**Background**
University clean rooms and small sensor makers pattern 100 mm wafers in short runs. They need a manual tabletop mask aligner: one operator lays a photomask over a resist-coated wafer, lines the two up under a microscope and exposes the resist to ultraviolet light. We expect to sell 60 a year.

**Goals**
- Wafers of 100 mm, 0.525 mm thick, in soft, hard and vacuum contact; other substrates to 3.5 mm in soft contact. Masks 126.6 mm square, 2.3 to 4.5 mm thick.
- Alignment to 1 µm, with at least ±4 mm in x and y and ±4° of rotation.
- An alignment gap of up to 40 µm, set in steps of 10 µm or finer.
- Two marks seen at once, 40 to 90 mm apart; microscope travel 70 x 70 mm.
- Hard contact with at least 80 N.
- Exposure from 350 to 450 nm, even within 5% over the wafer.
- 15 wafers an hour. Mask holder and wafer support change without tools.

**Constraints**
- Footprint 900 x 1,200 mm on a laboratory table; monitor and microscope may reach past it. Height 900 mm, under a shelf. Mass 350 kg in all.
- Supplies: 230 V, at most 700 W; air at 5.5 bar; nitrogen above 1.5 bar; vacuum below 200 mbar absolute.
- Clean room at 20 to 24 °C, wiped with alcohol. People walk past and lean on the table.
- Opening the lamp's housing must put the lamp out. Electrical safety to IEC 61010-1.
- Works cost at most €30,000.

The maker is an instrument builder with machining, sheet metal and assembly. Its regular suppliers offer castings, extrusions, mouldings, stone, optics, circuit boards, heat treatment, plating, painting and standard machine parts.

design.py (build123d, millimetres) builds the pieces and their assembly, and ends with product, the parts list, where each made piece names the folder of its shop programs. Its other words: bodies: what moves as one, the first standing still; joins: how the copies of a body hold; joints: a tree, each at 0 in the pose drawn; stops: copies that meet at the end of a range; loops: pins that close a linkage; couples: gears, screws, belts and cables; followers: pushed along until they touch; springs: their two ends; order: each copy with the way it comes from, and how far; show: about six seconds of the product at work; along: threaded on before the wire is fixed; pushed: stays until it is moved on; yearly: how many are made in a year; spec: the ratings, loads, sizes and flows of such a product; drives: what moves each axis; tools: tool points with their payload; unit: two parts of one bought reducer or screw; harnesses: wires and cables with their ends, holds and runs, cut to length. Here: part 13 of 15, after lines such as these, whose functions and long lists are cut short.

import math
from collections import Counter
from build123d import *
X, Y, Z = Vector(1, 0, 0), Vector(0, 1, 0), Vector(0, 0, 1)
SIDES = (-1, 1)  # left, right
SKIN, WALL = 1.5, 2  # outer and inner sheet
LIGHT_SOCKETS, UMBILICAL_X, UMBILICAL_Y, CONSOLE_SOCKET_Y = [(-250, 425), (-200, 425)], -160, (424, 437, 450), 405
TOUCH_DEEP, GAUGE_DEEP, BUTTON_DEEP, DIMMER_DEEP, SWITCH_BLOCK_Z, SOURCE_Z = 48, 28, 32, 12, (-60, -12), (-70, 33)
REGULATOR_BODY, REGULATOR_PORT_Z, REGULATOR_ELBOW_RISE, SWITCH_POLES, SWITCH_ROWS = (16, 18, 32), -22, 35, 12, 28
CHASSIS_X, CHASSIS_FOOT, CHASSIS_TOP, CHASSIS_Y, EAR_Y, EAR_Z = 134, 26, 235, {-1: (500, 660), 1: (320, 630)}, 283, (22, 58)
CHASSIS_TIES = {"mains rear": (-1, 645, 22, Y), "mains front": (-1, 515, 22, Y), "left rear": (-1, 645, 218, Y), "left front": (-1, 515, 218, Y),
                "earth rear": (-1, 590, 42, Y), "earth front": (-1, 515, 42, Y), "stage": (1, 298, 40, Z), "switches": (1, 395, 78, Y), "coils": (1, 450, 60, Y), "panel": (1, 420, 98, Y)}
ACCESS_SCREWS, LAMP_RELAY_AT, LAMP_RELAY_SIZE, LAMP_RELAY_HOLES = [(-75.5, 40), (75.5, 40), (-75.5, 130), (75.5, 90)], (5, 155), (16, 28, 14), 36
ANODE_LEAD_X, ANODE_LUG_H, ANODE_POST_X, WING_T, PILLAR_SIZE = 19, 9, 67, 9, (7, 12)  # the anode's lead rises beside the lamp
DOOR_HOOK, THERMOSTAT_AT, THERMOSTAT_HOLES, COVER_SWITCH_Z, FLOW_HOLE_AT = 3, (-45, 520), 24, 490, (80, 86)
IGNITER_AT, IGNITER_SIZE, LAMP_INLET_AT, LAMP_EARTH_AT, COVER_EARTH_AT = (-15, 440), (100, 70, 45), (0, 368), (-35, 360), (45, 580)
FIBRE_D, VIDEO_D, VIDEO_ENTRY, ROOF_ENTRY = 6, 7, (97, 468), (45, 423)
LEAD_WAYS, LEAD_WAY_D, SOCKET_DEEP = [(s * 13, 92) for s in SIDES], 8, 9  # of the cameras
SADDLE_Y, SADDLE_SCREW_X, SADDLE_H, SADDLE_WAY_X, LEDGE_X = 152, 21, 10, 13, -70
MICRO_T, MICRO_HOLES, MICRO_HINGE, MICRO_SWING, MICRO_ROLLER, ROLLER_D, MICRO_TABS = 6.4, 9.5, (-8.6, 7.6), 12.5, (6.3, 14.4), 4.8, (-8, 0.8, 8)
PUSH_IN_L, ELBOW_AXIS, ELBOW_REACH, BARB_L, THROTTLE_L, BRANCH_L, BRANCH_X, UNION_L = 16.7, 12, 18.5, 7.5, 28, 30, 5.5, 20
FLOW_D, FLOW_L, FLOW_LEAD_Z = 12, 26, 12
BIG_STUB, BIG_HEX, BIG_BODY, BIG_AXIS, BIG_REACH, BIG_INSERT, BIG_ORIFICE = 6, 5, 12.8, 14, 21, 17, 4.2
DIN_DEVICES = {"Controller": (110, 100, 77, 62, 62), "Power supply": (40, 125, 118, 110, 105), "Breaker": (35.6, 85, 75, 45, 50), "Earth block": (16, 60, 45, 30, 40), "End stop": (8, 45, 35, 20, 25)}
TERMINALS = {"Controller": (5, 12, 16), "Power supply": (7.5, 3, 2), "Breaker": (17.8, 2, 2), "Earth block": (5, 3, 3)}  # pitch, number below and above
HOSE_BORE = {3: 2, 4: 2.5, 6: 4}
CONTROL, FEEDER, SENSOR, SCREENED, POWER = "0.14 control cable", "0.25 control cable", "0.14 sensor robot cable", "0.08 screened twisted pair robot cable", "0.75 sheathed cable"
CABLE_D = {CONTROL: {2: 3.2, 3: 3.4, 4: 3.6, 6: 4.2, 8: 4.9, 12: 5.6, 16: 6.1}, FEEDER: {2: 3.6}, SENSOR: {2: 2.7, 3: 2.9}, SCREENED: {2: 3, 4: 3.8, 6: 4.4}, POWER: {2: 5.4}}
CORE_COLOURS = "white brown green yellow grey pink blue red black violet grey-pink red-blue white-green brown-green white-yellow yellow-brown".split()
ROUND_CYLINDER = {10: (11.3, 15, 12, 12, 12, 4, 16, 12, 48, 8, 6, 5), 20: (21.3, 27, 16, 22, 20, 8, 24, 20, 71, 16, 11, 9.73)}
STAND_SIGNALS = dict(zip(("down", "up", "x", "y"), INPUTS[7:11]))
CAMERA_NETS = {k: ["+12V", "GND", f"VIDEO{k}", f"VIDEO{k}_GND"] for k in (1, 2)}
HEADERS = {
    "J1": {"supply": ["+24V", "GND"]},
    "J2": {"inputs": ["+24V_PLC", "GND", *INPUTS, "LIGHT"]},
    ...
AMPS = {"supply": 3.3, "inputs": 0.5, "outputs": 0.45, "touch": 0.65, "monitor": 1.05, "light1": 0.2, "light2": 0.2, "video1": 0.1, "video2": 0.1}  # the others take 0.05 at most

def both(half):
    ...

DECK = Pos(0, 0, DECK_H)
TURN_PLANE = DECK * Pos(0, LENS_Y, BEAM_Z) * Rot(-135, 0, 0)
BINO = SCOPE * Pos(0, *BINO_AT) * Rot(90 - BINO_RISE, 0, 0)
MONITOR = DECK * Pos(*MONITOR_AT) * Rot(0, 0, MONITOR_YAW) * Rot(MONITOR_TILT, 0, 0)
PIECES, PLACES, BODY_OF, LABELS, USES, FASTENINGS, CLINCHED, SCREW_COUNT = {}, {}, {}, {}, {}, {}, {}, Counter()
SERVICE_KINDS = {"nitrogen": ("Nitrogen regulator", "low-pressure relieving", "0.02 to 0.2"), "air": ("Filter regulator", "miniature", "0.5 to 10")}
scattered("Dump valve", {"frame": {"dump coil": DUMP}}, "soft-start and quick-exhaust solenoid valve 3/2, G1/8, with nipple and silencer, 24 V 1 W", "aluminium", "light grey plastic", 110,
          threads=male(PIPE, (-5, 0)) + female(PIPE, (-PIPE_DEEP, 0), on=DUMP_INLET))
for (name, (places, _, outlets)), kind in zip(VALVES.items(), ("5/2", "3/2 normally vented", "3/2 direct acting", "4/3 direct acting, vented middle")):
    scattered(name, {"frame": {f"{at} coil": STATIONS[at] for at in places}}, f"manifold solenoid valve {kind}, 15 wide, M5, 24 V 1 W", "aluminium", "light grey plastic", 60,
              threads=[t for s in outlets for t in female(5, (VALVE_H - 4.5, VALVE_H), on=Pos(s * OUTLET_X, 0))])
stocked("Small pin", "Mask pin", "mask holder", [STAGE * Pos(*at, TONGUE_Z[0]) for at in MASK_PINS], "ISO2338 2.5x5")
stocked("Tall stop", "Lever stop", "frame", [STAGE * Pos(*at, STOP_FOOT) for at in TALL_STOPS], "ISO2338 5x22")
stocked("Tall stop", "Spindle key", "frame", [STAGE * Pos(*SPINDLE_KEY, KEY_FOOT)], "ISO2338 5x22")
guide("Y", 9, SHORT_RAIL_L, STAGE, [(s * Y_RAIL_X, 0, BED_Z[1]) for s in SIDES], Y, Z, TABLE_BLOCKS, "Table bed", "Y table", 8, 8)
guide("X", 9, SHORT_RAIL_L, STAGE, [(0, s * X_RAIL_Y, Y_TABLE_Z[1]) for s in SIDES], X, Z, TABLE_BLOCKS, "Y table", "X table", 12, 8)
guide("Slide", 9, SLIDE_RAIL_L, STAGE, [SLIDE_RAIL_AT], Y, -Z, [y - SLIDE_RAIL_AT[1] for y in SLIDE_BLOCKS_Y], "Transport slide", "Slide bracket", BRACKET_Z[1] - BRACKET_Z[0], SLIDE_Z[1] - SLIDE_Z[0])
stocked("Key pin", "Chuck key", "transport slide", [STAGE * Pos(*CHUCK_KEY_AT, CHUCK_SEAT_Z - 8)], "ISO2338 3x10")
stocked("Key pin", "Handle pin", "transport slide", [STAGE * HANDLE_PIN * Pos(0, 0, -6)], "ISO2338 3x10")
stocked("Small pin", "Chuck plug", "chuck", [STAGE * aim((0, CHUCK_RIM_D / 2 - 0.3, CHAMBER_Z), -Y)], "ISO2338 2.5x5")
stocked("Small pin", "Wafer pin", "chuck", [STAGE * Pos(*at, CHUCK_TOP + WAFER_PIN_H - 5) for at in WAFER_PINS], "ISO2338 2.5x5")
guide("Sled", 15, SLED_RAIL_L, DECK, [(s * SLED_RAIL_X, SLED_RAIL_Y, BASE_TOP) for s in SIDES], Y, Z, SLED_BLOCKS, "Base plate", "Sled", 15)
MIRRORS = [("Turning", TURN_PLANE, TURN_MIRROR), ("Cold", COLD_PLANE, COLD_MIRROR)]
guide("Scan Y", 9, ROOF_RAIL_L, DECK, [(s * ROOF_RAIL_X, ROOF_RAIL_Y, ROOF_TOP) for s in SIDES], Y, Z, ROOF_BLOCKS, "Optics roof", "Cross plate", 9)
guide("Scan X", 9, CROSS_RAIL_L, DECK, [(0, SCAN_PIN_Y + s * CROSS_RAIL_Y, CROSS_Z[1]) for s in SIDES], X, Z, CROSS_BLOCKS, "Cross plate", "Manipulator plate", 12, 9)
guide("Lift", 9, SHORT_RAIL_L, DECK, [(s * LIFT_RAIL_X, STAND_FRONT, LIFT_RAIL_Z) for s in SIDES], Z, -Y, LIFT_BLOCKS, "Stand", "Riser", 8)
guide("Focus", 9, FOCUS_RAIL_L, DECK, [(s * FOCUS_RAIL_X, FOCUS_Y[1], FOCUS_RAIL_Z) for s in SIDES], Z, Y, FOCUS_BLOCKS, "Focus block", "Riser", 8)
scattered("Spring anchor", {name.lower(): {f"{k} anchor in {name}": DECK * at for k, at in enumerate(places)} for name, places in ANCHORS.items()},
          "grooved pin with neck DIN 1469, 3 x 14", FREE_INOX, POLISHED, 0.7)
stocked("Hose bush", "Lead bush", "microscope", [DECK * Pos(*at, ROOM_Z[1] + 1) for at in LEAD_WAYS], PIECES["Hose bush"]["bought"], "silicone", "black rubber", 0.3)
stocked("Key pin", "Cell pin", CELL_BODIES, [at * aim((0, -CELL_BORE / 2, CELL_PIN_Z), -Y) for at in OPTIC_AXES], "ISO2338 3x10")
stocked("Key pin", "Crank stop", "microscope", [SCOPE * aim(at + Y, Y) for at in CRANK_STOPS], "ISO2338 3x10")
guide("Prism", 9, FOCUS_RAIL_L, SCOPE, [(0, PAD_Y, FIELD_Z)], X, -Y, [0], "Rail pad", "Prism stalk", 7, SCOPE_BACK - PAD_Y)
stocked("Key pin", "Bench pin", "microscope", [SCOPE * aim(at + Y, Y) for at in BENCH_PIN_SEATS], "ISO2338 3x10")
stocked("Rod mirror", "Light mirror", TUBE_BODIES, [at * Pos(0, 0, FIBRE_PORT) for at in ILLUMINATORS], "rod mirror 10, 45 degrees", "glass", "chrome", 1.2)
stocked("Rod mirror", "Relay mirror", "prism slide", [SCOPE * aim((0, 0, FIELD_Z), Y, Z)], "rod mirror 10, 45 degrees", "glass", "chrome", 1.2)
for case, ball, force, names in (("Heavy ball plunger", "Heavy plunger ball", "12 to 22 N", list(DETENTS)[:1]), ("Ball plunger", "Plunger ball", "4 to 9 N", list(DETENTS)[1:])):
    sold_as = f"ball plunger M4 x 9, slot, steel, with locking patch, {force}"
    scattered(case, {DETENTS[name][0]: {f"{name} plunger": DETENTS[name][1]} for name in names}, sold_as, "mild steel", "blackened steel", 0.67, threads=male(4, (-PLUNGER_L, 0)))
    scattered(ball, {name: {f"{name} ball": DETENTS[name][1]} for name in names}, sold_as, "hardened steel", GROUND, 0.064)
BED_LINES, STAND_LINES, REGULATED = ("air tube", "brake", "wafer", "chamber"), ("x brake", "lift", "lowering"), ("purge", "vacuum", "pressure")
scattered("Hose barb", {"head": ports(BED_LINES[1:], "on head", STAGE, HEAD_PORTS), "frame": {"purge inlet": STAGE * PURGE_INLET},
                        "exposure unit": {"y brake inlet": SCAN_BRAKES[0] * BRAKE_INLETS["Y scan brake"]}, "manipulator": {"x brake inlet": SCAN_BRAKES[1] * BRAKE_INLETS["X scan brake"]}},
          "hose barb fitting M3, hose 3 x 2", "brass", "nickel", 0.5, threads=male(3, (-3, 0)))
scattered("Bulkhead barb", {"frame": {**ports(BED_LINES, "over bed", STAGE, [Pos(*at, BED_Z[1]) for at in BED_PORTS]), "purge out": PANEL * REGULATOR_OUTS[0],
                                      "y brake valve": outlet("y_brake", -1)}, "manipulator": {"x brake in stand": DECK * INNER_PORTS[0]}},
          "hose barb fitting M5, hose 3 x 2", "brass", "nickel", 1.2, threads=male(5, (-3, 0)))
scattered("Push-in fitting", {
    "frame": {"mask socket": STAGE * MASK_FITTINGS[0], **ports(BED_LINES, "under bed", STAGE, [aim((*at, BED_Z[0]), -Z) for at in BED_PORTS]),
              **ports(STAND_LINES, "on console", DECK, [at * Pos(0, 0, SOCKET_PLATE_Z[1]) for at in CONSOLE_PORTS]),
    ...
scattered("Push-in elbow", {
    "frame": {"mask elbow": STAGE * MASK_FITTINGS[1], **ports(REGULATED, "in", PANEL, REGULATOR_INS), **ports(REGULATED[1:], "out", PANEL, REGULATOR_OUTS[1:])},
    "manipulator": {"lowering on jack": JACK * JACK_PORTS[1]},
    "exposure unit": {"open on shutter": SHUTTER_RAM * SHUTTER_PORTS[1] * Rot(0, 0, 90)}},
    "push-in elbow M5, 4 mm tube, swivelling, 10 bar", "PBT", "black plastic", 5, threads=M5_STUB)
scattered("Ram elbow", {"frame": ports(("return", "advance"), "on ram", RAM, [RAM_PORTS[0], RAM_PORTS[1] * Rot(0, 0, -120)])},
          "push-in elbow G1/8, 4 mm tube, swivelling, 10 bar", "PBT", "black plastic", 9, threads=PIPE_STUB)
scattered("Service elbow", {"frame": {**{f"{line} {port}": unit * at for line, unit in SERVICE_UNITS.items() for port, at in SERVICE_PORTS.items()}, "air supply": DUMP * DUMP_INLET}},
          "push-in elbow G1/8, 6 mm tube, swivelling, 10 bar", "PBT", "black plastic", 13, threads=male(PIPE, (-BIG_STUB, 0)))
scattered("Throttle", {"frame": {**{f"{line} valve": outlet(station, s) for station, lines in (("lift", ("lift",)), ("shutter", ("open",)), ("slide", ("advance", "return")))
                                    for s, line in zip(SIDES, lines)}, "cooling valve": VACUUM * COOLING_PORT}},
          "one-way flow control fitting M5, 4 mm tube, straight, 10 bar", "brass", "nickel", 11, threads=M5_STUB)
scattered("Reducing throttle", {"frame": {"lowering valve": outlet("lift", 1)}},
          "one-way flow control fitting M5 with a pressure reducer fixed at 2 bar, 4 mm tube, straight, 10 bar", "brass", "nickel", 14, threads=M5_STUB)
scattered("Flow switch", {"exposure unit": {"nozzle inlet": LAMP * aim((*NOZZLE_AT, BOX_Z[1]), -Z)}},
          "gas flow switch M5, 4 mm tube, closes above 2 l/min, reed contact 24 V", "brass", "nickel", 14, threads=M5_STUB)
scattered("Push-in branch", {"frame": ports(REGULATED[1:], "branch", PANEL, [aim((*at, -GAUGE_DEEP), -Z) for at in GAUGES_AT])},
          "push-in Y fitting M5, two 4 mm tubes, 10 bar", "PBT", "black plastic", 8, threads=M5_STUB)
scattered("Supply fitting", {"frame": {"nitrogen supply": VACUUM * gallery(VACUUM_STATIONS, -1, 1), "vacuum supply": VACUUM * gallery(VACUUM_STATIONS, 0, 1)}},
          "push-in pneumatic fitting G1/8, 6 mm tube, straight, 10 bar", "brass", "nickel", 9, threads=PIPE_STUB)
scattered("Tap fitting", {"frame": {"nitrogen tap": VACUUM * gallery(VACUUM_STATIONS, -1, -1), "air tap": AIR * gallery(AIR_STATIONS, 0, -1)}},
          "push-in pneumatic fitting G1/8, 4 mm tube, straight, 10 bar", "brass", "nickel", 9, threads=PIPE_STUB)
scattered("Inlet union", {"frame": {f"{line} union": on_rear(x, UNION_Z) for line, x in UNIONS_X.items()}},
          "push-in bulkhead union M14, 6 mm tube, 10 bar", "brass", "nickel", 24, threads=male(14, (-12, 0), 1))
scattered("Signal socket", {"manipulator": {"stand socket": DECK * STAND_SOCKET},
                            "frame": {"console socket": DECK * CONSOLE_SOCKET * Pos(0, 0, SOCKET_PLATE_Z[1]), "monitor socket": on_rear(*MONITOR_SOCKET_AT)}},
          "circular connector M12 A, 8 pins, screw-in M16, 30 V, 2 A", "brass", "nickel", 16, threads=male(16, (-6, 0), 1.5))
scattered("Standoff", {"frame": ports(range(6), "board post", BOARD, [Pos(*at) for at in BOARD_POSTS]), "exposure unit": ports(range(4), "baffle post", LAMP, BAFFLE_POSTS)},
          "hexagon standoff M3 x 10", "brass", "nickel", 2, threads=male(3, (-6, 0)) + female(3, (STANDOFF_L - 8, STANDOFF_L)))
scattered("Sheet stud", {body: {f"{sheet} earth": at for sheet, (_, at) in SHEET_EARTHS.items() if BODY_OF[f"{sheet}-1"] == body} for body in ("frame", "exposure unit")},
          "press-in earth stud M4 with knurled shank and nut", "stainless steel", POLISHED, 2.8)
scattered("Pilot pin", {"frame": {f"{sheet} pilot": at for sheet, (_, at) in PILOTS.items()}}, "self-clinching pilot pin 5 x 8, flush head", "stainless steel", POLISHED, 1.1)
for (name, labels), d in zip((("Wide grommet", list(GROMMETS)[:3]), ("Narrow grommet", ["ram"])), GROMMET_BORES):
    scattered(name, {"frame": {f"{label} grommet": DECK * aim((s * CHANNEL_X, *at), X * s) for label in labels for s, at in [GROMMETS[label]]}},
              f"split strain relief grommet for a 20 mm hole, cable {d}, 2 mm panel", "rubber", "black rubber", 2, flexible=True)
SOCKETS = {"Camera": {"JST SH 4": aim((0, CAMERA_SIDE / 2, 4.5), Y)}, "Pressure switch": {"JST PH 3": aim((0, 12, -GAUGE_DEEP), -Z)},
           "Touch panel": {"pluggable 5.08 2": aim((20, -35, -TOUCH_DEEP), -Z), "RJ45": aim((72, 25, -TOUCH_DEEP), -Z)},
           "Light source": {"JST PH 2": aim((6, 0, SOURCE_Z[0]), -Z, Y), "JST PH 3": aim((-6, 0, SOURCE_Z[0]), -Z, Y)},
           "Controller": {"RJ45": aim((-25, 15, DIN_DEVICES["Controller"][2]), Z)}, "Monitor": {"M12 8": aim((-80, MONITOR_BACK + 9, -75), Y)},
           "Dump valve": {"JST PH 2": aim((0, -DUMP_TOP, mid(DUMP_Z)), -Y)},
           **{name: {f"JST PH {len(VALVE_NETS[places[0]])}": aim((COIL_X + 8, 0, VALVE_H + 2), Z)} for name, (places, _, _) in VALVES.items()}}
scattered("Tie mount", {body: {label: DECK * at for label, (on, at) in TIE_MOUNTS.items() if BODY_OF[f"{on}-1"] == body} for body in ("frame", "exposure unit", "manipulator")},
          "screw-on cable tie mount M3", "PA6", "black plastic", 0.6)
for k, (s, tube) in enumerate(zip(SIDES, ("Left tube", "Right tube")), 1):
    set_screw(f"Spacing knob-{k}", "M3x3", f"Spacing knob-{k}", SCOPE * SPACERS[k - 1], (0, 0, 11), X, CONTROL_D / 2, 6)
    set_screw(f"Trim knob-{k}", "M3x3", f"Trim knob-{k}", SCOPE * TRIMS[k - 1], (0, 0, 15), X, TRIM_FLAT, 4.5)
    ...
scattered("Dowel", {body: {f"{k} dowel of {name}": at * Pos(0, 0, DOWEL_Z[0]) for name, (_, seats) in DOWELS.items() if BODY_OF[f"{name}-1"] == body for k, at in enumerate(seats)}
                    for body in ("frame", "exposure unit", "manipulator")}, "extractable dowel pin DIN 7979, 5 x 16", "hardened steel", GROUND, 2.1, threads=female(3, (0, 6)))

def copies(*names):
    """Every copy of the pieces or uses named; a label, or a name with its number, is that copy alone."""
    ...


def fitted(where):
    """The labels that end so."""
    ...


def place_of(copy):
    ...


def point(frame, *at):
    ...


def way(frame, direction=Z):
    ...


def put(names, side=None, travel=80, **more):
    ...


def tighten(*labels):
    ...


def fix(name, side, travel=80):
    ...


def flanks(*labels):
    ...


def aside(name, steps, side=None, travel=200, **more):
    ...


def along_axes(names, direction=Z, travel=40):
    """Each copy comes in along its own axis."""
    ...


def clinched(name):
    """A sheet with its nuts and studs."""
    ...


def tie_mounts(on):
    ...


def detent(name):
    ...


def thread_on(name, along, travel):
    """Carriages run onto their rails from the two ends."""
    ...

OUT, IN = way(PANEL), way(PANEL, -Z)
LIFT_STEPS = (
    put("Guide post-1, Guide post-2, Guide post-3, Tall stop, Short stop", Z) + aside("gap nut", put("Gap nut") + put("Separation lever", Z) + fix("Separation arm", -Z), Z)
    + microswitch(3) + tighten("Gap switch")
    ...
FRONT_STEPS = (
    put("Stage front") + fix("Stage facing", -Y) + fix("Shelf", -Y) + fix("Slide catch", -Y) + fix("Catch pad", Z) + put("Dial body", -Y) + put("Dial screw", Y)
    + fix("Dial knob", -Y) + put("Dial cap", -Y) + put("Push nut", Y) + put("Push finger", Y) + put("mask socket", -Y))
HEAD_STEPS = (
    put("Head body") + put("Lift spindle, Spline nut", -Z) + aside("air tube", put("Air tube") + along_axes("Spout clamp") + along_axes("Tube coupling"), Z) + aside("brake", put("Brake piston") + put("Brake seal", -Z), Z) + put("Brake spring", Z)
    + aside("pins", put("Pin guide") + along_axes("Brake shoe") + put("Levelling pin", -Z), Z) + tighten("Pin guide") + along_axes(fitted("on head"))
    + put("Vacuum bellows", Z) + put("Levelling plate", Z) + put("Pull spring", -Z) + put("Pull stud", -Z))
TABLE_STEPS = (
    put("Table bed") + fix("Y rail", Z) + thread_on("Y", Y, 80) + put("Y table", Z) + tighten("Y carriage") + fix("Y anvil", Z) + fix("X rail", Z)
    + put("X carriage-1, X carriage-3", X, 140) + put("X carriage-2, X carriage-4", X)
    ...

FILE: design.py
BASE_STEPS = (
    put("Base plate") + put("Foot", -Z) + put(fitted("dowel of Base plate"), Z) + fix("trench mount", Z) + fix("console mount", Z) + LIFT_STEPS
    + aside("stage left", put("Stage left") + tie_mounts("Stage left"), Z) + put("Stage right", Z, 120) + tighten("Stage left", "Stage right")
    + aside("stage front", FRONT_STEPS, Z) + flanks("of front") + aside("tables", TABLE_STEPS, Z) + flanks("of bed")
    + put("mask elbow", path=[[0, 5, 0], [-6, 0, 0], [0, 0, 80]])
    + aside("stage back", put("Stage back") + fix("Purge bar", -Y) + along_axes("purge inlet"), Y) + flanks("of back")
    + put("Return spring-1, Return spring-2", Y) + put("Spring plug-1, Spring plug-2", Y) + aside("head", HEAD_STEPS, Z)
    + put("Micrometer sleeve-1, Micrometer thimble-1", -X) + put("Micrometer sleeve-2, Micrometer thimble-2", X) + put("Theta sleeve, Theta thimble", X, 120)
    + put("Left top rail, Right top rail", Z) + flanks("top rail") + put("Clamp screw", X) + fix("Mast pillar", Z) + tie_mounts("Mast pillar"))
BOX_PARTS = ("floor", "leg", "optics back", "bulkheads", "shutter bar", "sink", "turning mirror")
MIRROR_STEPS = [put(f"{name} mirror plate") + put(f"{name} mirror edging", way(plane)) + put(f"{name} mirror", way(plane))
                + put(f"Mirror clip-{2 * k + 1}, Mirror clip-{2 * k + 2}", way(plane)) + tighten(f"{name} mirror") for k, (name, plane, _) in enumerate(MIRRORS)]
OPTICS_STEPS = (
    put("Optics left") + aside("optics floor", put("Optics floor") + put("Front lens cell", Z) + put("Front lens", Z) + put("Front lens cushion", Z) + fix("Front lens ring", Z), X)
    + [step for k, optic in enumerate(("Fly eye", "Condenser lens", "Lens plate"), 1)
       for step in aside(f"cell {k}", put(f"Bulkhead-{k}") + put(optic, -Y) + put(f"Optic cushion-{k}", -Y) + fix(f"Lens ring-{k}", -Y), X)]
    + fix("Light screen", -Z) + put("Optics leg, Optics back, Heat sink", X) + put("Hose bush-2", Y, 15) + tie_mounts("Optics back") + fix("Lamp relay", Y)
    + aside("shutter", put("Shutter bar") + put("Shutter cylinder, Shutter cylinder rod, Shutter reed", -Z) + along_axes(fitted("on shutter"))
            + put("Blade nut-1", Z) + put("Shutter blade", Z) + put("Blade nut-2", Z, 120), X) + fix("Blade guide", Z)
    + aside("turning mirror", MIRROR_STEPS[0] + fix("Sensor bar", way(TURN_PLANE, -Z)) + along_axes("Light sensor"), X)
    + aside("optics right", put("Optics right") + tie_mounts("Optics right"), X)
    + flanks(*[f"of {part}" for part in BOX_PARTS]) + fix("Optics nose", -Y) + tighten("Optics nose right", "Optics nose foot")
    + aside("roof", put("Optics roof") + tie_mounts("Optics roof") + fix("Y scan brake", Z) + along_axes("y brake inlet, Hose bush-1, Video socket-3, Video socket-4"), Z)
    + tighten("Roof on Optics left", "Roof on Optics right") + fix("Optics cover", -X) + fix("Shutter cover", Y))
SADDLE_STEPS = (
    put("Lamp saddle") + put("Guide post-4, Guide post-5", Z) + put("Height screw", Z) + fix("Shaft collar-6", -Z) + fix("Shaft collar-7", Z, 100)
    + aside("lamp holder", put("Lamp holder") + put("Lamp insulator", Y) + fix("Socket jaw", Y) + put("Terminal stud", -X) + put("Anode terminal", Y), Z, 100))
CARRIER_STEPS = (
    put("Lamp carrier") + aside("lamp saddle", SADDLE_STEPS, Z) + fix("Cross rod-1", X, 120) + fix("Cross rod-2", X, 120)
    + aside("cross shaft", put("Cross shaft") + fix("Lamp eccentric", -Z), Z) + put("Wave washer-5", -Z) + fix("Shaft collar-5", -Z))
LAMP_STEPS = (
    put("Lamp floor") + put("Cooling nozzle, Ceramic bush-5", Z) + fix("Reflector", Z) + put("Lamp front, Lamp back", Z) + tighten("Lamp front foot", "Lamp back foot")
    + along_axes("nozzle inlet") + put("Door interlock-1, Door interlock-2", -Y, 30) + put("Door interlock-4", Z, 60) + tighten("Door interlock")
    + fix("Thermal cut-out", -Y, 30) + aside("lamp carrier", CARRIER_STEPS, Z) + put("Lamp rod", Y, 210)
    + put("Centring collar-2", Z, 120) + put("Centring screw", -Y, 100) + tighten("Centring collar-2") + fix("Centring collar-1", -Y)
    + put("Door interlock-6", Z, 60) + tighten("Lid edge interlock"))
# The lamp goes in by the way on which it is changed.
LAMP_CHANGE_STEPS = (
    aside("lamp", put("Lamp socket") + put("Ceramic bush-6", Z) + put("Arc lamp", -Z) + put("Anode lug", -Z) + put("Anode cooler", -Z), path=[[0, 14, 0], [0, 0, 300]])
    + put("Socket screw", -X, 15) + aside("lid hatch", put("Lid hatch") + put("0 baffle post, 1 baffle post", -Z) + fix("Light baffle-1", -Z), Z) + tighten("Lid hatch"))
COLD_MIRROR_STEPS = (
    aside("cold mirror", MIRROR_STEPS[1] + along_axes(fitted("dowel of Cold mirror plate")), Y, 140) + tighten("Right of cold mirror")
    + aside("lamp hatch", clinched("Lamp hatch") + tighten("Hatch pin"), path=[[0, 0, -FLOW_L - 2], [0, 80, 0]]) + tighten("Lamp hatch", "Hatch foot"))
CHASSIS_STEPS = (
    aside("mains plate", clinched("Mains plate") + put("Hat rail-1", -X) + tighten("Rail on Mains plate")
          + put("Power supply", Y, 120) + put("Earth block", Y) + put("Breaker", -Y, 120) + put("End stop-1", Y) + put("End stop-2", -Y), -X) + tighten("Mains plate")
    + aside("control plate", clinched("Control plate") + put("Hat rail-2", X) + tighten("Rail on Control plate") + put("Controller", -Y, 140) + put("End stop-3", -Y) + put("End stop-4", Y)
            + put(fitted("board post"), X) + fix("Interface board", X), Z, 280) + tighten("Control plate") + put("Earth stud-1, Earth stud-2", Z))
VALVE_STEPS = (
    aside("air manifold", put("Air manifold") + put("Cylinder valve, Brake valve", Z) + tighten("Valves on Air manifold")
          + along_axes("air tap, Silencer-1, Silencer-2, Gallery plug-1, Gallery plug-2, Dump valve, air supply"), Z) + tighten("Air manifold")
    + aside("vacuum manifold", put("Vacuum manifold") + put("Vacuum valve, Wafer valve", Z) + tighten("Valves on Vacuum manifold")
            + along_axes("nitrogen supply, vacuum supply, nitrogen tap, Silencer-3, Gallery plug-3, Gallery plug-4"), Z) + tighten("Vacuum manifold") + put(fitted("valve"), Z))
MANIPULATOR_STEPS = (
    put("Manipulator plate") + put(fitted("dowel of Manipulator plate"), Z) + tie_mounts("Manipulator plate") + put("Lead sleeve", -Z) + fix("X scan brake", -Z) + along_axes("x brake inlet")
    + aside("grip", put("Grip") + fix("Grip bar", X) + put("Grip button", -Y), X) + tighten("Grip"))
STAND_STEPS = (
    put("Stand") + tie_mounts("Stand") + [step for line in STAND_LINES[::-1] for step in put(f"{line} in stand", path=[[10, 0, 0], [0, 0, -100]])]
    + along_axes(fitted("on stand"))
    + aside("jack", put("Lift cylinder, Lift cylinder rod") + put("Lift reed", Z) + along_axes(fitted("on jack")), Z) + tighten("Lift cylinder") + fix("Lift rail", -Y))
FOCUS_STEPS = (
    put("Focus block") + along_axes("Focus bush, Video socket-1, Video socket-2") + put(f"Focus stop, Focus pinion, {fitted('anchor in Focus block')}", Y)
    + put("Focus gear, Focus shaft, Focus spindle", X) + tighten("Focus pinion")
    + fix("Focus knob", X) + fix("Fine knob", X) + fix("Focus rail", Y) + thread_on("Focus", Z, 60) + fix("Swivel arm", -Z) + put("Swivel pad", -Z))
RISER_STEPS = (
    put("Riser") + put(fitted("anchor in Riser"), -Y) + fix("Lift carriage", Y) + fix("Focus rack", -Y) + put("Balance spring", -Y) + aside("focus", FOCUS_STEPS, -Y) + tighten("Focus carriage"))


def tube_steps(k, tube, out):
    """One objective's tube with its fine focus, prism and illuminator."""
    return (put(tube) + put(f"Splitter cube-{k}", -Z) + put(f"Diverging lens-{k}", Z) + aside(f"lens cell {k}", put(f"Lens cell-{k}") + put(f"Focus lens-{k}", -Z), Z) + put(f"Cell pin-{k}", -Y)
            + put(f"Cell spring-{k}", Z) + fix(f"Prism post-{k}", Z) + put(f"Prism-{k}", Z)
            + fix(f"Illuminator-{k}", out) + put(f"Iris-{k}, Iris ring-{k}", out) + put(f"Iris lever-{k}", -Y)
            + [step for name in ("Collector tube", "Yellow filter", "Collector lens", "Lens cushion") for step in put(f"{name}-{k}", out)]
            + aside(f"mirror cap {k}", put(f"Mirror cap-{k}") + put(f"Rod mirror-{k}", -out) + put(f"Fibre ferrule-{k}", Z), out) + tighten(f"Mirror cap-{k}"))


def control_steps(k, out):
    """One side's spacing screw and fine focus shaft."""
    return (aside(f"spacer {k}", put(f"Spacing screw-{k}") + fix(f"Spacing knob-{k}", out) + put(f"Wave washer-{k}", -out, 120) + put(f"Spacing bush-{k}", -out, 120)
                  + fix(f"Shaft collar-{k}", -out, 120), out)
            + [step for name in ("Wave washer", "Shaft collar") for step in put(f"{name}-{k + 2}", Y)]
            + aside(f"trim {k}", put(f"Trim shaft-{k}") + fix(f"Trim knob-{k}", out), out) + tighten(f"Shaft collar-{k + 2}"))


BENCH_STEPS = (put("Prism bench") + put("Field prism, Splitter cube-3, Splitter cube-4", Y) + along_axes("Tube lens", -Z) + along_axes("Porro prism", X)
               + fix("Camera-1", Z) + fix("Camera-2", Z))
SCOPE_STEPS = (
    put("Microscope body") + put("Lead bush", Z) + put("Crank stop, Bench pin", -Y) + fix("Upper cover", -Y) + put("Field selector", -Y)
    + aside("crank", put("Selector crank") + put("Crank pin", Y), Y) + put("Cross pin", path=[[20, 0, 0], [0, 80, 0]]) + detent("selector")
    + fix("Head elbow", -Y) + put("Filter knob", -Y) + put("Prism-3", Z) + aside("bench", BENCH_STEPS, Y) + tighten("Prism bench")
    + aside("left tube", tube_steps(1, "Left tube", -X), -Z) + aside("right tube", tube_steps(2, "Right tube", X), -Z) + fix("Tube rod-1", X, 220) + fix("Tube rod-2", X, 220)
    + fix("Lower cover", -Y) + control_steps(1, -X) + control_steps(2, X)
    + put("Turret base-1, Turret ring-1", -Z) + put("Turret base-2, Turret ring-2", -Z) + tighten("Turret-1", "Turret-2") + along_axes("Objective", -Z))
BACK_STEPS = (put("Back cover") + fix("Rail pad", -Y) + fix("Prism rail", -Y) + put("Prism carriage", X) + put("Prism stalk", -Y) + tighten("Prism carriage")
              + aside("relay", put("Relay tube") + put("Relay mirror", -Y) + put("Relay lens", -Y), -Y))
HANG_STEPS = (  # on the bench, where the relay tube has room to go in from behind
    aside("riser", RISER_STEPS, Z) + fix("Riser cap", Z) + tighten("Lift rod") + fix("Cap apron", -Y) + fix("Cable saddle", Z)
    + aside("microscope", SCOPE_STEPS, -Y) + put("Swivel washer", Z) + put("Swivel spring", Z) + put("Swivel screw", Z)
    + aside("back cover", BACK_STEPS, path=[[0, 54, 0], [0, 0, -6], [0, 27, 0], [-250, 0, 0]]) + tighten("Back cover"))
VIEW_STEPS = put("Viewing head") + put("Port cap", Z) + put("Binocular", way(BINO)) + put("Eyepiece", way(BINO)) + put("Eye lens", way(BINO))
ORDER = (
    put("Granite slab") + put("Slab insert", Z) + aside("base", BASE_STEPS, Z)
    + fix("Sled rail", Z) + put("Sled carriage-1, Sled carriage-3", Y, 400) + put("Sled carriage-2, Sled carriage-4", Y, 180) + put("Sled", Z) + tighten("Sled carriage")
    + fix("Ram clevis", Z) + aside("ram", put("Slide cylinder, Slide cylinder rod, Slide reed") + along_axes("Ram elbow") + put("Ram lug", -Y) + put("Ram nut", -Y), Z)
    + tighten("Ram lug") + fix("Clevis pin", -X)
    + aside("slide", put("Transport slide") + fix("Slide rail", -Z) + fix("Slide handle", -Y) + put("Handle pin", -Y) + put("Chuck key", Z), -Y, 220) + fix("Slide dog", Y, 40)
    + aside("optics", OPTICS_STEPS, Z, 300) + flanks("of sled") + put(fitted("dowel of Optics left"), -X, 20) + put(fitted("dowel of Optics right"), X, 20)
    + aside("lamp house", LAMP_STEPS, Z) + tighten("Lamp floor on Optics left", "Lamp floor on Optics right") + COLD_MIRROR_STEPS
    + aside("lamp lid", put("Lamp lid") + put("2 baffle post, 3 baffle post", -Z) + fix("Light baffle-2", -Z) + put("Door interlock-5", -Z) + tighten("Lid interlock"), Z)
    + tighten("Lamp front head", "Lamp back head") + fix("Lamp knob-1", Z) + fix("Lamp knob-2", Z)
    + [step for k, s in enumerate(SIDES, 1) for step in put(f"Lamp door-{k}", path=[[0, DOOR_HOOK + 1, 0], [s * 40, 0, 0]])] + flanks("door back")
    + aside("igniter plate", clinched("Igniter plate"), Y) + tighten("Igniter plate")
    + put("Ceramic bush-1, Ceramic bush-2, Ceramic bush-3, Ceramic bush-4, Earth stud-3, Igniter post", Y) + put("Door interlock-3", Y) + tighten("Cover interlock") + fix("Igniter", Y)
    + aside("igniter cover", clinched("Igniter cover") + fix("Lamp inlet", Y), Y) + tighten("Igniter cover") + LAMP_CHANGE_STEPS
    + aside("left wall", clinched("Left wall") + put("crossing left grommet", -X), -X, 60)
    + aside("right wall", clinched("Right wall") + put("crossing right grommet, loop grommet, ram grommet", X), X, 60) + flanks("wall")
    + fix("mains mount", Z) + fix("dimmer 1 mount", Z) + fix("dimmer 2 mount", Z) + VALVE_STEPS + CHASSIS_STEPS
    + aside("left panel", clinched("Left panel") + put("Main switch, Main switch knob", OUT) + put("Power button", OUT) + put("Switch nut", IN) + put("Main switch block", IN)
            + put("Dimmer", IN, 15) + put("Bush nut-1, Bush nut-2", OUT) + put("Dimmer knob", OUT), -X, 260)
    + aside("right panel", put("Right panel")
            + [step for line, unit in zip(REGULATED, ("Regulator-1", "Vacuum regulator", "Regulator-2"))
               for step in aside(f"{line} regulator", put(unit) + along_axes(f"{line} in, {line} out"), IN, 8)]
            + put("Bush nut-3, Bush nut-4, Bush nut-5", OUT) + put("Regulator knob, Vacuum regulator knob", OUT)
            + put("Touch panel, Pressure switch", OUT) + put("Touch screen, Pressure display", OUT) + put("Touch panel clamp, Pressure switch clip", IN, 55)
            + put("Push-in branch", IN, 20) + flanks("of touch panel"), X, 260) + flanks("panel")
    + aside("socket plate", put("Socket plate") + put(f"Light source, {fitted('in console')}", -Z) + put(f"console socket, {fitted('on console')}", Z), -X) + tighten("Socket plate")
    + put("Heat shield", path=[[0, -16, 0], [0, 0, 20], [0, -44, 0], [0, 0, 400]]) + tighten("Heat shield") + fix("Centring knob", -Y) + put("Tie bar", Z) + flanks("of tie bar")
    + aside("rear panel", clinched("Rear panel") + fix("Mains inlet", Y) + put("Inlet union, monitor socket", Y) + put("Union nut, Signal socket nut", -Y)
            + [step for line, (unit, *_) in SERVICE_KINDS.items() for step in aside(f"{line} service unit", put(unit) + along_axes(f"{line} service inlet, {line} service outlet"), Y)]
            + tighten("Filter regulator"), Y) + tighten("Rear panel")
    + aside("left hood", clinched("Left hood"), -X, 220) + aside("right hood", clinched("Right hood"), X, 220) + flanks("hood")
    + put("Side trim-1", -X) + put("Side trim-2", X) + flanks("trim") + put("Left rest, Right rest", -Y, 120) + flanks("rest")
    + fix("Scan Y rail", Z) + put("Scan Y carriage-2, Scan Y carriage-4", -Y, 180) + put("Scan Y carriage-1, Scan Y carriage-3", -Y)
    + aside("cross plate", put("Cross plate") + put("Scan stop", Z) + put("Scan buffer-1", -Z) + put("Scan buffer-2", Z), Z) + tighten("Scan Y carriage")
    + fix("Scan X rail", Z) + thread_on("Scan X", X, 90) + aside("manipulator", MANIPULATOR_STEPS, Z) + tighten("Scan X carriage")
    + aside("stand", STAND_STEPS + HANG_STEPS, Z) + tighten("Stand") + along_axes("stand socket") + aside("viewing head", VIEW_STEPS, Z) + flanks("of viewing head")
    + fix("Monitor mast", Z) + put("Monitor arm, Monitor hinge", Z)
    + aside("monitor", put("Monitor") + put("Monitor screen, Monitor key", way(MONITOR, -Y)), way(MONITOR, -Y), 40) + tighten("Monitor")
    + aside("chuck", put("Chuck") + put("Chuck plug", Y) + put("Wafer pin", Z) + put("Chuck lip", Z) + put("Wafer", Z), path=[[0, 0, 14], [0, -220, 0]])
    + put("slide detent plunger, slide detent ball", path=[[-7, 0, 0], [0, -18, 0], [8, 0, 0], [0, -100, 0]])
    + aside("holder", put("Mask holder") + fix("Holder bar", -Y) + put("Mask nipple", -Y) + put("Mask pin", -Z) + put("Mask", -Z), -Y))


# ======== Wires, hoses and light guides; the fitter's points count from the deck

def end(name, by, *at, out=Z, row=None, **more):
    """A harness's end at a point of a copy; out is the way in which it leaves."""
    place = place_of(name)
    return {"on": copies(name)[0], "by": by, "at": point(place, *at), "out": way(place, out), **({} if row is None else {"row": way(place, row)}), **more}


def piece_of(name):
    return copies(name)[0].rpartition("-")[0]


def mouth(name, side=0, **more):
    """Where a hose leaves a barb or a push-in fitting; side picks an arm of a branch."""
    piece = piece_of(name)
    if "elbow" in piece:
        reach, axis = (BIG_REACH, BIG_AXIS) if piece == "Service elbow" else (ELBOW_REACH, ELBOW_AXIS)
        return end(name, "fitting", reach, 0, axis, out=X, **more)
    z = {"Throttle": THROTTLE_L, "Reducing throttle": THROTTLE_L, "Flow switch": FLOW_L, "Push-in branch": BRANCH_L, "Inlet union": -UNION_L}.get(piece, PUSH_IN_L if "fitting" in piece else BARB_L)
    return end(name, "fitting", side * BRANCH_X, 0, z, out=Z * math.copysign(1, z), **more)


def plug(name, kind=None, **more):
    """A plug in a unit's first socket, or in that of the kind named."""
    kind, at = next((known, at) for known, at in SOCKETS[piece_of(name)].items() if kind in (known, None))
    return end(name, kind, *at.position, out=way(at), row=way(at, X), keyed="numbered sleeve", **more)


def header(ref, **more):
    return {ref: {"board": "Interface board-1", "ref": ref, **more}}


def terminals(name, side, **more):
    """The row of screw terminals under (-1) or on top of (1) a rail device."""
    _, high, _, _, shoulder = DIN_DEVICES[name]
    return end(f"{name}-1", "ferrule", 0, side * high / 2, shoulder - 8, out=Y * side, row=X, pitch=TERMINALS[name][0], **more)


def cups(name, z=-SOCKET_DEEP, pitch=1.3, y=0, **more):
    """A row of solder cups or lugs at the back of a socket, a button or a dimmer."""
    return end(name, "solder", 0, y, z, out=-Z, row=X, pitch=pitch, **more)


def reed(name, piston, side):
    return end(name, "lead", ROUND_CYLINDER[piston][0] / 2 + 2.5, 0, 10 * side, out=Z * side, row=Y, pitch=1.2)


def lug(name, z=3, out=Y, d=4, **more):
    return end(name, f"ring M{d}", 0, 0, z, out=out, row=Z * math.copysign(1, z), **more)


def held(name, *at, along=Z, **more):
    """A hold in a piece that grips the bundle."""
    return {"by": copies(name)[0], "at": point(place_of(name), *at), "along": way(place_of(name), along), **more}


def tied(name, *at, along=Y, **more):
    return {"tie": copies(name)[0], "at": point(place_of(name), *at), "along": way(place_of(name), along), **more}


def on_mount(label, d, **more):
    return tied(f"{label} mount", 0, 0, 4.6 + d / 2, **more)


def on_plate(label, d, **more):
    side, y, z, along = CHASSIS_TIES[label]
    return tied("Mains plate-1" if side < 0 else "Control plate-1", side * (CHASSIS_X + WALL + 0.1 + d / 2), y, z, along=along, **more)


def grommet(label, **more):
    return held(f"{label} grommet", 0, 0, WALL, **more)


def fork(*at, along):
    return {"at": point(DECK, *at), "along": way(DECK, Vector(along).normalized())}


def run(*stations, **more):
    """Ends and holds by name, the free lengths between them, and points where the fitter leads it."""
    return {"via": [point(DECK, *at) if isinstance(at, tuple) else at for at in stations], **more}


def lead(net, a, b, size="AWG26", amps=0.05):
    colour = "black" if "GND" in net else "red" if net[0] == "+" else "white"
    return [net, a, b, f"{size} {colour}", amps]


def cable(kind, a, b, cores, colours=CORE_COLOURS):
    """A sheathed cable; each core is its net, its pin at either end and its current."""
    return {"kind": f"grey {len(cores)}x{kind}", "d": CABLE_D[kind][len(cores)], "from": a, "to": b,
            "cores": [[net, str(first), str(last), colour, amps] for (net, first, last, amps), colour in zip(cores, colours)]}


def cores_of(ref, unit):
    """The cores from a header of the board to one of its units."""
    pins = [(name, pin, net) for name, nets in HEADERS[ref].items() for pin, net in enumerate(nets, 1)]
    return [(net, k, pin, AMPS.get(unit, 0.05) if pin < 3 else 0.05) for k, (name, pin, net) in enumerate(pins, 1) if name == unit]


def fan_out(ref, kind, *units):
    """A cable from a header to each of the units named, or to all of its units."""
    return [cable(kind, ref, unit, cores_of(ref, unit)) for unit in units or HEADERS[ref]]


def shared(ref, strip, *units):
    """One cable for several units, and its cores as they go on from where the sheath ends."""
    rows = list(enumerate(((unit, *core) for unit in units for core in cores_of(ref, unit)), 1))
    return (cable(CONTROL, ref, strip, [(net, first, k, amps) for k, (_, net, first, _, amps) in rows]),
            [[net, f"{strip}.{k}", f"{unit}.{pin}", f"0.14 mm2 {CORE_COLOURS[k - 1]}", amps] for k, (unit, net, _, pin, amps) in rows])


def stripped(*at, along):
    return {"by": "strip", **fork(*at, along=along)}


def mains(suffix, a, b):
    return cable(POWER, a, b, [(net + suffix, pin, pin, 1) for pin, net in enumerate("LN", 1)], ("brown", "blue"))


def earth(a, b):
    return [["PE", a, b, "1.5 mm2 green-yellow"]]


def tube(a, b, d=4, colour="blue"):
    return {"kind": f"{colour} PU hose, bore {HOSE_BORE[d]}", "d": d, "from": a, "to": b}


def harness(name, after, ends, holds, runs, wires=(), cables=()):
    given = {"after": after and copies(after)[0], "holds": holds, "wires": list(wires), "cables": list(cables)}
    return {"name": name, "ends": ends, "runs": runs, **{key: value for key, value in given.items() if value}}


def hose(name, d, first, last, after, *stations, colour="blue"):
    ends = {key: mouth(at) if isinstance(at, str) else at for key, at in (("a", first), ("b", last))}
    return harness(name, after, ends, {}, [run("a", *stations, "b")], cables=[tube("a", "b", d, colour)])


def mouths(*labels, **more):
    return {label: mouth(label, **more) for label in labels}


def lamp_lead(net, first, last, bushes, *stations):
    return harness(f"{net.title()} lead", "Igniter-1", {"a": first, "b": last}, {name: held(f"Ceramic bush-{k}", 0, 0, 5.5) for name, k in bushes.items()}, [run("a", *stations, "b")],
                   cables=[{"kind": "white 1x1.5 silicone cable for 25 kV", "d": 4.6, "from": "a", "to": "b", "cores": [[net, "1", "1", "white", 6]]}])


def microscope_lines(k, s, side):
    """One side's camera lead, and its video cable with the bright sleeve."""
    (x, y), rise = LEAD_WAYS[k - 1], (-s * 30, 4, 13)
    return [
        harness(f"{side} camera", "Swivel screw-1", {"camera": plug(f"Camera-{k}"), "socket": end(f"Video socket-{k}", "lead", 0, 0, -SOCKET_DEEP, out=-Z, row=X, pitch=1)},
                {"roof": held(f"Lead bush-{k}", 0, 0, 3)}, [run("camera", 55, (s * 28, y - 10, 394), (s * 25, y, 390), "roof", 70, (x, y, 455), "socket", cover="sleeve")],
                [lead(net, f"camera.{pin}", f"socket.{pin}", FINE, 0.1) for pin, net in enumerate(CAMERA_NETS[k], 1)]),
        harness(f"{side} video cable", "@viewing head", {key: end(f"Video socket-{n}", "M8 4", 0, 0, 8, row=X, keyed="numbered sleeve") for key, n in (("a", k), ("b", k + 2))},
                {"sleeve": fork(s * 96, 100, 516, along=rise), "sleeve end": fork(s * 66, 104, 529, along=rise), "saddle": held("Cable saddle-1", s * SADDLE_WAY_X, 0, VIDEO_D / 2, along=Y)},
                [run("a", 190, (s * 130, 84, 468), (s * 155, 88, 484), (s * 138, 94, 501), "sleeve"), run("sleeve", 33, "sleeve end", cover="white shrink"),
                 run("sleeve end", 85, (s * 30, 112, 539), "saddle", 368 - 2 * s, (s * 13 + 8, 250, 535), (40 + 8 * s, 370, 475), "b")],
                cables=[{"kind": "black camera robot cable", "d": VIDEO_D, "from": "a", "to": "b", "amps": 0.1}])]


def stand_switch(name):
    return [lead(net, f"socket.{pin}", f"{name}.{pin}", FINE) for pin, net in enumerate(("+24V_IN", STAND_SIGNALS[name]), 1)]


FINE, WIRED = "AWG28 silicone", "@rear panel"  # the consoles are wired before their hoods go on
SWITCH_CABLE, SWITCH_CORES = shared("J6", "switches", *HEADERS["J6"])
LIGHT_CABLE, LIGHT_CORES = shared("J10", "lights", "button", "light1", "light2")
STAGE_LINES = [
    hose("Air tube hose", 3, "Tube coupling-1", "air tube over bed", "@head", 98, (46, 145, 110), (70, 155, 95), colour="black"),
    hose("Levelling brake hose", 3, "brake on head", "brake over bed", "@head", 85, (34, 149, 104), (55, 156, 90), colour="black"),
    hose("Wafer vacuum hose", 3, "wafer on head", "wafer over bed", "@head", 90, (-20, 153, 112), (-42, 156, 92), colour="black"),
    hose("Chamber vacuum hose", 3, "chamber on head", "chamber over bed", "@head", 100, (-42, 147, 117), (-62, 156, 98), colour="black"),
    hose("Mask hose", 4, end("Mask nipple-1", "fitting", 0, 0, 22), "mask socket", None, 300, (-66, -58, 166), (-100, -105, 130), (-84, -63, 92), colour="clear"),
    harness("Stage", "@stage left",
            {**mouths(*fitted("under bed").split(", "), after="@tables"), **mouths("mask elbow", after=LABELS["mask elbow"]), **mouths("purge inlet", after="@stage back"),
             **mouths("brake valve", "wafer valve", "mask valve", "purge out", after=WIRED), **header("J6", after=WIRED), "switches": stripped(78, 85, 8, along=-Y),
             **{label: mouth(label, -1, after=WIRED) for label in ("vacuum branch", "pressure branch")},
             **{unit: end(f"Microswitch tab-{3 * k + 1}", "solder", (MICRO_TABS[1] - MICRO_TABS[0]) / 2, -9.3, 0, out=-Y, row=X, pitch=MICRO_TABS[1] - MICRO_TABS[0])
                for k, unit in enumerate(HEADERS["J6"])}},
            {"side": on_mount("mask", 4), "trench": on_mount("trench", 8.4), "middle": fork(42, 153, -10, along=X), "right": fork(114, 154, -10, along=(5, 1, 0)),
             "console": on_mount("console", 12), "ear": on_plate("stage", 12, after=WIRED), "valves": fork(148, 299, 72, along=(1, 0, 3)), "plate": on_plate("switches", 4.2, after=WIRED)},
            [run("mask elbow", 120, (-71, 22, 50), "side", 115, (-72, 140, 8), "trench", 64, "middle", 73, "right"), run("right", 74, (137, 168, -9), "console", 120, (146, 255, -9), "ear", cover="ties"),
             run("ear", 33, "valves", 130, (152, 330, 102), "plate", 135, (168, 460, 105), "J6"),
             run("chamber under bed", 65, "trench"), run("wafer under bed", 53, "trench"), run("purge inlet", 170, (7.5, 156, 48), "middle"),
             run("brake under bed", 79, (70, 156, -4), "right"), run("air tube under bed", 72, (80, 155, -6), "right"),
             run("brake_switch", 95, (60, 25, 8), (78, 55, 6), "switches", 105, (76, 140, 0), "right"), run("vacuum_switch", 27, "switches"),
             run("gap_switch", 75, (76, 112, 12), (71, 90, 18), (73, 72, 15), "switches"),
             run("valves", 195, (205, 400, 88), "brake valve"), run("valves", 125, (180, 345, 95), "wafer valve"), run("valves", 140, (205, 330, 98), "mask valve"),
             run("valves", 135, (190, 270, 85), "vacuum branch"), run("valves", 180, (230, 280, 85), "pressure branch"), run("valves", 190, (150, 265, 95), (118, 205, 30), "purge out")],
            SWITCH_CORES, [SWITCH_CABLE, tube("chamber under bed", "vacuum branch"), tube("air tube under bed", "pressure branch"), tube("wafer under bed", "wafer valve"),
                           tube("brake under bed", "brake valve"), tube("mask elbow", "mask valve"), tube("purge inlet", "purge out", 3)])]
UNIT_LINES = [
    harness("Slide", "@right wall",
            {**mouths("return on ram", "advance on ram"), "front_reed": reed("Slide reed-1", 20, -1), "rear_reed": reed("Slide reed-2", 20, 1),
             **mouths("return valve", "advance valve", after=WIRED), **header("J8", fitted_in_place=True, after=WIRED)},
            {"front": tied("Slide cylinder-1", 0, 13.4, -80, along=Z), "rear": tied("Slide cylinder-1", 0, 13.4, -160, along=Z), "ram": fork(55, 672, 62, along=X), "wall": grommet("ram"),
             "valves": fork(185, 600, 70, along=-Y)},
            [run("return on ram", 57, "front", 81, (0, 599, 68), "rear", 75, "ram", 43, "wall", 150, (165, 665, 62), "valves", 110, (195, 570, 105), "J8"),
             run("front_reed", 44, (-9, 538, 62), "front"), run("rear_reed", 85, (0, 668, 72), "ram"), run("advance on ram", 55, "ram"),
             run("valves", 130, (215, 535, 100), "advance valve"), run("valves", 150, (235, 545, 108), "return valve")],
            cables=fan_out("J8", SENSOR) + [tube(f"{line} on ram", f"{line} valve") for line in ("return", "advance")]),
    harness("Exposure unit", "@roof",
            {**mouths("open on shutter", "y brake inlet"), **mouths("nozzle inlet", after="@lamp hatch"), "reed": reed("Shutter reed-1", 10, -1),
             "relay": end("Lamp relay-1", "lead", -LAMP_RELAY_SIZE[0] / 2, 0, 9, out=-X, row=Y, pitch=1.3),
             "sensor": end("Light sensor-1", "solder", 0, 0, 12, row=X, pitch=1.2, fitted_in_place=True), "video1": cups("Video socket-3", pitch=1.1), "video2": cups("Video socket-4", pitch=1.1),
             **mouths("open valve", "y brake valve", "cooling valve", after=WIRED), **header("J9", fitted_in_place=True, after=WIRED)},
            {"bush": held("Hose bush-1", 0, 0, 3), "leg": held("Hose bush-2", 0, 0, 3),
             "roof": fork(55, 427, 290, along=(1, 0, -2)), "wall": grommet("loop", after="@right wall"), "pillar": on_mount("unit", 12.2, after=WIRED),
             **{label: on_mount(label, d) for label, d in (("brake", 3), ("floor", 3), ("gap", 7.8), ("side", 8.4), ("shutter", 11.4), ("nozzle", 4), ("back", 12.8))},
             "valves": fork(232, 530, 155, along=(0, -1, -2))},
            [run("y brake inlet", 88, "brake", 76, (0, 428, 358), "bush", 62, "roof", 68, "gap", 145, "side", 116, "shutter", 92, (66, 636, 115), "back"),
             run("back", 366, (-50, 665, 130), (-55, 705, 185), (20, 722, 215), "wall", cover="braid"), run("wall", 150, (190, 712, 215), "pillar", 150, (200, 570, 200), "J9"),
             run("video1", 53, "roof"), run("video2", 50, "roof"), run("sensor", 225, (30, 215, 270), (72, 190, 205), (75, 210, 193), "floor", 108, "leg", 145, "side"),
             run("relay", 94, "back"), run("open on shutter", 100, "shutter"), run("reed", 120, (40, 540, 120), "shutter"),
             run("nozzle inlet", 163, "nozzle", 58, "back"), run("pillar", 160, "valves", 98, "open valve"),
             run("valves", 124, "y brake valve"), run("valves", 205, (222, 420, 105), "cooling valve")],
            cables=fan_out("J9", SENSOR, "reed") + fan_out("J9", SCREENED, "sensor", "video1", "video2")
            + [cable(SENSOR, "J9", "relay", [("+24V_IN", 1, 1, 0.03), ("GND", 4, 2, 0.03)]),
               tube("open on shutter", "open valve"), tube("nozzle inlet", "cooling valve"), tube("y brake inlet", "y brake valve", 3, "black")])]
LAMP_LINES = [
    lamp_lead("CATHODE", end("Igniter-1", "screw", -15, IGNITER_SIZE[1] / 2, 32, out=Y), lug("Terminal stud-1", out=X), {"wall": 1}, 56, "wall", 110),

    lamp_lead("ANODE", end("Igniter-1", "screw", -IGNITER_SIZE[0] / 2, -25, 32, out=-X), end("Anode terminal-1", "screw", 0, 0, PILLAR_SIZE[1]), {"wall": 2}, 60, "wall", 180, (70, 605, 465)),
    harness("Anode tail", "@lamp", {"a": end("Anode lug-1", "weld", ANODE_LEAD_X, 0, ANODE_LUG_H), "b": end("Anode terminal-1", "screw", 0, -PILLAR_SIZE[0] / 2, 4, out=-Y)},
            {"bush": held("Ceramic bush-6", 0, 0, 5.5)}, [run("a", 162, "bush", 84, (43, 561, 543), "b")],
            cables=[{"kind": "white 1x1.5 nickel ignition cable, mica and glass braid, for 25 kV and 550 C", "d": 4.6, "from": "a", "to": "b", "cores": [["ANODE", "1", "1", "white", 6]]}]),
    harness("Lamp supply", "Igniter-1",
            {"inlet": cups("Lamp inlet-1", -10, 3.5), "igniter": end("Igniter-1", "ferrule", -30, -IGNITER_SIZE[1] / 2, 18, out=-Y, row=X, pitch=10), "earth": lug("Earth stud-3", out=X),
             **{door: end(switch, "spade 4.8", 14, 0, 5, out=X, row=Y, pitch=8) for door, switch in zip(("left", "right", "cover", "hatch", "lid", "edge"), copies("Door interlock"))},
             "relay": end("Lamp relay-1", "spade 4.8", LAMP_RELAY_SIZE[0] / 2, 0, 9, out=X, row=Y, pitch=8, fitted_in_place=True),
             "heat": end("Thermal cut-out-1", "spade 4.8", 0, 0, 12, row=X, pitch=9), "flow": end("nozzle inlet", "lead", FLOW_D / 2, 0, FLOW_LEAD_Z, out=X, row=Y, pitch=2.2)},
            {"fork": fork(5, 695, 366, along=-Y), "floor": held("Ceramic bush-5", 0, 0, 5.5),
             **{name: fork(s * 72, 638, 450, along=-Y) for s, name in zip(SIDES, ("inside left", "inside right"))}},
            [run("inlet", 75, (-25, 715, 385), "fork", 39, "igniter"), run("fork", 100, (-60, 690, 365), "earth"), run("fork", 175, (-80, 698, 388), "cover"),
             run("fork", 185, (55, 690, 380), (72, 680, 445), (72, 668, 450), "inside right", 45, "right"), run("inside right", 125, (84, 630, 410), (80, 651, 355), "floor", 35, "flow"),
             run("floor", 200, (70, 651, 270), (15, 650, 215), "relay", cover="sleeve"), run("inside left", 115, (-84, 632, 410), (-92, 642, 372), "hatch"), run("inside left", 140, (-85, 622, 510), "lid"),
             run("inside left", 225, (-84, 590, 475), (-84, 520, 525), (-62, 484, 548), "edge"),
             run("fork", 205, (-76, 690, 384), (-72, 680, 445), (-72, 668, 450), "inside left", 50, "left"), run("inside left", 100, (-60, 620, 485), "heat")],
            [["LAMP+", "inlet.1", "igniter.1", "0.75 mm2 red silicone", 6], ["LAMP-", "inlet.2", "igniter.2", "0.75 mm2 black silicone", 6], *earth("inlet.5", "earth.1"),
             *[lead(*link, "0.5 mm2 silicone") for link in (("INTERLOCK", "inlet.3", "cover.1"), ("COVER_SHUT", "cover.2", "right.1"), ("RIGHT_SHUT", "right.2", "flow.1"),
                                                            ("COOLED", "flow.2", "relay.1"), ("POWERED", "relay.2", "left.1"), ("DOORS_SHUT", "left.2", "hatch.1"),
                                                                ("HATCH_SHUT", "hatch.2", "lid.1"), ("LID_SHUT", "lid.2", "edge.1"), ("LID_DOWN", "edge.2", "heat.1"), ("LAMP_SAFE", "heat.2", "inlet.4"))]]),
    harness("Igniter cover earth", "Igniter-1", {"plate": lug("Igniter plate earth", out=X), "cover": lug("Igniter cover earth", out=-Y)}, {}, [run("plate", 170, "cover")], earth("plate.1", "cover.1"))]
CONSOLE_LINES = [
    harness("Mains", WIRED,
            {"inlet": end("Mains inlet-1", "spade 4.8", 0, 0, -24, out=-Z, row=X, pitch=8), "earth": lug("Earth stud-1", out=-X), "breaker": terminals("Breaker", 1),
             **{key: end("Main switch block-1", "ferrule", 0, y, SWITCH_BLOCK_Z[0], out=-Z, row=X, pitch=SWITCH_POLES) for key, y in zip(("line", "load"), both(SWITCH_ROWS / 2))}},
            {"rear": on_plate("mains rear", 5.4), "front": on_plate("mains front", 5.4), "base": on_mount("mains", 10.8), "switch": fork(-230, 320, 80, along=(0.5, 1, -0.9))},
            [run("inlet", 80, "earth"), run("inlet", 150, (-165, 685, 35), "rear", 132, "front", 110, "base", 145, "switch", 88, "line"), run("load", 96, "switch"),
             run("base", 290, (-185, 480, 60), (-182, 520, 185), "breaker")],
            earth("inlet.3", "earth.1"), [mains("", "inlet", "line"), mains("_SWITCHED", "load", "breaker")]),
    harness("Supply feed", "Earth stud-2",
            {"breaker": terminals("Breaker", -1), "supply": terminals("Power supply", -1), "block": terminals("Earth block", -1), "base": lug("Earth stud-2", out=-Y),
             "panel": lug("Left panel earth", after=WIRED)}, {"rear": on_plate("earth rear", 3), "front": on_plate("earth front", 3)},
            [run("breaker", 120, (-205, 580, 18), "supply"), run("base", 110, "block"), run("block", 140, (-200, 618, 28), "supply"), run("block", 85, "rear", 76, "front", 275, "panel")],
            [["L_FUSED", "breaker.1", "supply.1", "0.75 mm2 brown", 1], ["N_FUSED", "breaker.2", "supply.2", "0.75 mm2 blue", 1],
             *earth("base.1", "block.1"), *earth("block.2", "supply.3"), *earth("block.3", "panel.1")]),
    harness("Console earths", "@left wall",
            {"block": terminals("Earth block", 1, after=WIRED), "wall": lug("Left wall earth", out=-Y), "rear": lug("Rear panel earth", out=-Y, after=WIRED),
             "hood": lug("Left hood earth", after="@left hood")}, {},
            [run("block", 170, (-145, 675, 170), "wall"), run("block", 200, (-195, 690, 180), "rear"), run("block", 330, (-215, 655, 215), (-270, 680, 210), "hood")],
            [wire for pin, sheet in enumerate(("wall", "rear", "hood"), 1) for wire in earth(f"block.{pin}", f"{sheet}.1")]),
    harness("Crossing", WIRED,
            {**mouths(*fitted("in console").split(", "), *[f"{line} valve" for line in STAND_LINES]), "socket": cups("console socket"), "button": cups("Power button-1", -BUTTON_DEEP, 6),
             "lights": stripped(-170, 455, 175, along=(-0.5, -1, -0.6)),
             "light1": plug("Light source-1"), "light2": plug("Light source-2"), "supply": terminals("Power supply", 1), **header("J1", fitted_in_place=True), **header("J10", fitted_in_place=True)},
            {"front": on_plate("left front", 11.6), "rear": on_plate("left rear", 13.4), "left": grommet("crossing left"), "right": grommet("crossing right"),
             "pillar": on_mount("crossing", 13.4), "valves": fork(250, 520, 125, along=-Y)},
            [run("button", 260, (-165, 380, 160), "lights", cover="twisted"), run("lights", 90, "front", 132, "rear"), run("rear", 190, (-150, 715, 160), "left", cover="ties"),
             run("left", 195, "right", cover="braid"), run("right", 155, (185, 718, 110), "pillar", 154, "valves"), run("light1", 105, (-215, 435, 155), "lights"), run("light2", 65, (-185, 435, 162), "lights"),
             run("socket", 150, (-155, 440, 200), "front"), run("supply", 140, (-190, 600, 218), "rear"), run("pillar", 115, "J1"), run("pillar", 150, (195, 600, 175), "J10"),
             *[each for line, a, b in zip(STAND_LINES, (110, 95, 85), (105, 85, 85)) for each in (run(f"{line} in console", a, "front"), run("valves", b, f"{line} valve"))]],
            LIGHT_CORES, [LIGHT_CABLE, *fan_out("J1", POWER), *fan_out("J10", CONTROL, "socket")] + [tube(f"{line} in console", f"{line} valve") for line in STAND_LINES]),
    *[harness(f"{side} dimmer", "@socket plate", {"a": cups(f"Dimmer-{k}", -SKIN - DIMMER_DEEP, 5), "b": plug(f"Light source-{k}", "JST PH 3")}, {"base": on_mount(f"dimmer {k}", 3.4)},
              [run("a", 155, "base", 250, (x - 6, 410, 60), "b")], cables=[cable(CONTROL, "a", "b", [(f"DIMMER{k}_{net}", pin, pin, 0.05) for pin, net in enumerate(("GND", "WIPER", "REF"), 1)])])
      for k, (side, (x, _)) in enumerate(zip(("Left", "Right"), LIGHT_SOCKETS), 1)],
    harness("Controller inputs", "@control plate", {**header("J2"), "inputs": terminals("Controller", 1)}, {}, [run("J2", 160, (186, 485, 220), (190, 430, 245), "inputs")], cables=fan_out("J2", CONTROL)),
    harness("Controller outputs", "@control plate", {**header("J3"), "outputs": terminals("Controller", -1)}, {}, [run("J3", 150, (186, 480, 108), (190, 425, 88), "outputs")], cables=fan_out("J3", CONTROL)),
    *[harness(name, "@control plate", {**header(ref), **{unit: plug(f"{unit} coil") for unit in HEADERS[ref]}}, {"fork": at},
              [run(ref, *trunk, "fork", cover="ties"), *[run("fork", length, unit) for length, unit in zip(tails, HEADERS[ref])], *more], cables=fan_out(ref, SENSOR))
      for name, ref, trunk, at, tails, *more in (("Vacuum valves", "J4", (130, (165, 505, 80)), on_plate("coils", 6), (135, 120, 105)),
                                                 ("Air valves", "J5", (120, (190, 530, 125)), fork(203, 482, 90, along=(0, -1, -3)), (70, 60, 55, 50, 55, 65), run("J5", 125, (225, 578, 115), "dump")))],
